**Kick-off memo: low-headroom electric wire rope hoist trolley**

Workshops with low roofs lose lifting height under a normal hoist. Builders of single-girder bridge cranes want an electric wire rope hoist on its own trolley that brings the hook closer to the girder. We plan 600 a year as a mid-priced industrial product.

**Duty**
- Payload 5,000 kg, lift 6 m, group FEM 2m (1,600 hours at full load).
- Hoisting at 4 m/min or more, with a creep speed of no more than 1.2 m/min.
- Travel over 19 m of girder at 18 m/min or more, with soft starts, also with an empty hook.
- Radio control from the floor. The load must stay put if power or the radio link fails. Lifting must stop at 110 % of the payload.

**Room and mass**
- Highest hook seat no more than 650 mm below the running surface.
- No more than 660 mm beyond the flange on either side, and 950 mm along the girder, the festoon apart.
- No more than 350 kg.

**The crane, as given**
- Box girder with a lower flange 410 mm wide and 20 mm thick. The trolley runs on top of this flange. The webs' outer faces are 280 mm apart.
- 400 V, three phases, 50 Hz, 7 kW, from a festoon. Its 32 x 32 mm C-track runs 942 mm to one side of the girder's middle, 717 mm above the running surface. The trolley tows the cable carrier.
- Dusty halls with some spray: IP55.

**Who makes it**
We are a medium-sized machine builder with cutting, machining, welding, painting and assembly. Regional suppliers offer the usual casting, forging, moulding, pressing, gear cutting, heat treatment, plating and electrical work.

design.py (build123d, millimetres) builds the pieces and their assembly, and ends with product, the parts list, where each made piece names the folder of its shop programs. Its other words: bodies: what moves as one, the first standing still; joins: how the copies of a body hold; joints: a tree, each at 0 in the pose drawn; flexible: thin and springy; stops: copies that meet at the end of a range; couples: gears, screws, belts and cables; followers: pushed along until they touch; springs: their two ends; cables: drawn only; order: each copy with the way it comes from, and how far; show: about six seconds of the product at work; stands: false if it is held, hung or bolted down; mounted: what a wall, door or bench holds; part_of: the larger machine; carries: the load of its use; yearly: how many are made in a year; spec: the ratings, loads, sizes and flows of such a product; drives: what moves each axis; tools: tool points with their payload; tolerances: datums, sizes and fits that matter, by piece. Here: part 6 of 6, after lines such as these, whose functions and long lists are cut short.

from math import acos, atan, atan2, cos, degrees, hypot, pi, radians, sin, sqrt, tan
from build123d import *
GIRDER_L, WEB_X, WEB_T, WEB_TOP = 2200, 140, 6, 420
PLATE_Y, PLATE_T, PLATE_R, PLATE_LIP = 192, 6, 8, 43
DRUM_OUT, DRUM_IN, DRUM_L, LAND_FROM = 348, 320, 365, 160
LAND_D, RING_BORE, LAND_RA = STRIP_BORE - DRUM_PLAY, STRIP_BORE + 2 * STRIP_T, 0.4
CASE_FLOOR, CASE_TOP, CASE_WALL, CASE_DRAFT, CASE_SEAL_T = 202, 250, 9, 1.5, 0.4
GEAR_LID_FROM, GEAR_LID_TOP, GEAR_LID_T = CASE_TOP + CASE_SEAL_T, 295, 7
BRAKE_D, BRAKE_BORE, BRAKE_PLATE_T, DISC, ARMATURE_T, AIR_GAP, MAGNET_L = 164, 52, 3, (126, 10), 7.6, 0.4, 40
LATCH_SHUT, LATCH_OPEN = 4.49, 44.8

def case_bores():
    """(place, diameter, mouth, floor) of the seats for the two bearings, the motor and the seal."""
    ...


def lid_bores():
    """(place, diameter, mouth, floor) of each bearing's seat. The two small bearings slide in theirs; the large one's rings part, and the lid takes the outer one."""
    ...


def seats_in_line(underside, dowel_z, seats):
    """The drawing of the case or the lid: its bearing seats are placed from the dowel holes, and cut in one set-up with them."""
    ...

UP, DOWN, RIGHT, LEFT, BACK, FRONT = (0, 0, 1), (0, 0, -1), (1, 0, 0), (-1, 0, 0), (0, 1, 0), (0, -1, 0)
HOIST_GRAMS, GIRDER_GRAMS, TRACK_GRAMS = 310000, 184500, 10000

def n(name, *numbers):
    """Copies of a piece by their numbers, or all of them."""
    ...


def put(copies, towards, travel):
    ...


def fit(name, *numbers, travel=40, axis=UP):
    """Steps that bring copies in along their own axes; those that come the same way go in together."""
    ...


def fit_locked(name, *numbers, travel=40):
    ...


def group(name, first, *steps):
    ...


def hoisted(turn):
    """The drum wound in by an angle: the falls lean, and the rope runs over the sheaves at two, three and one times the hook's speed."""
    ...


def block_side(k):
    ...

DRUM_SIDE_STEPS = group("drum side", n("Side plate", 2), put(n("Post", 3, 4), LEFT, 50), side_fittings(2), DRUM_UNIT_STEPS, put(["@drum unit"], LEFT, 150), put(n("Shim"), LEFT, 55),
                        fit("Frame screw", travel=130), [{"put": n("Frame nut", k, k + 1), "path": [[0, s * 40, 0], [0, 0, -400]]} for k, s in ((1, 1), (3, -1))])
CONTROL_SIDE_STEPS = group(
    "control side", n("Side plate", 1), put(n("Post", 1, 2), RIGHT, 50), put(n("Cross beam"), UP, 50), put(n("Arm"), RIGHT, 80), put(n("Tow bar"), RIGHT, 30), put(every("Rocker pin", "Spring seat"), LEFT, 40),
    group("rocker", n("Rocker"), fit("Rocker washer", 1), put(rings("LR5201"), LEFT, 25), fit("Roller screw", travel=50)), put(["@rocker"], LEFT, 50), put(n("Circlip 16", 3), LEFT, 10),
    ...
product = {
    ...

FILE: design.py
    "order": [
        {"put": n("Girder")}, put(n("Festoon track"), UP, 300), DRUM_SIDE_STEPS, CONTROL_SIDE_STEPS,
        group("trolley", ["@drum side"],
              put(n("Tie tube"), RIGHT, 200), put(n("Clamp bar", 3, 4), LEFT, 40), fit("Clamp bolt", 3, 4, travel=120), put(n("Tie rod"), RIGHT, 200), fit("Gauge nut", 3, 4, travel=680),
              fit("Clamp nut", 5, 6, 7, 8), fit("Tube set screw", 3, 4), fit("Gauge nut", 1, 2, travel=220, axis=DOWN),
              put(["@control side"], RIGHT, 320), put(n("Clamp bar", 1, 2), RIGHT, 140), fit("Clamp bolt", 1, 2, travel=120), fit("Clamp nut", 1, 2, 3, 4, travel=120), fit("Tube set screw", 1, 2)),
        put(["@trolley"], FRONT, GIRDER_L / 2 + 500), put(n("Cable carrier"), FRONT, GIRDER_L / 2), put(n("Tow chain"), RIGHT, 100), *fit_locked("Chain screw"),
        group("block", n("Crosshead"), put(n("Thrust seat washer") + n("Thrust shaft washer"), UP, 30),
              group("hook", n("Hook"), put(n("Latch spring"), RIGHT, 30), {"put": n("Latch"), "path": [[0.6, 0, 4.5], [2.4, 0, 3.5], [7, 0, 8], [30, 0, 25]]}, fit("Latch rivet")),
              put(["@hook"], DOWN, 110), put(n("Hook nut"), UP, 65), fit("Hook pin", travel=60), put(n("Block axle"), UP, 60), block_side(2), block_side(3)),
        put(["@block"], DOWN, 300),
    ],
    "show": [
        {"move": {"brake": AIR_GAP}, "seconds": 0.2},
        {"move": hoisted(2300) | {"swivel": 90}, "seconds": 2.2},
        {"move": {"travel": 600, "swivel": 270}, "seconds": 1.6},
        {"move": hoisted(0) | {"travel": 0, "swivel": 360}, "seconds": 2.2},
        {"move": {"brake": 0, "latch": LATCH_OPEN - LATCH_SHUT}, "seconds": 0.4},
    ],
    "tolerances": {"Gear case": seats_in_line(PLATE_Y, CASE_TOP - 4, case_bores()[:2]), "Gear lid": seats_in_line(GEAR_LID_FROM, GEAR_LID_FROM + 4, lid_bores()),
                   "Drum": {"features": [{"at": [LAND_D / 2, 0, s * (LAND_FROM + DRUM_L / 2) / 2], "size": "h8", "ra": LAND_RA} for s in (-1, 1)]}},
    "spec": {"grams": HOIST_GRAMS + GIRDER_GRAMS + TRACK_GRAMS, "volts": 400, "watts": 7000, "ip": 55},
}
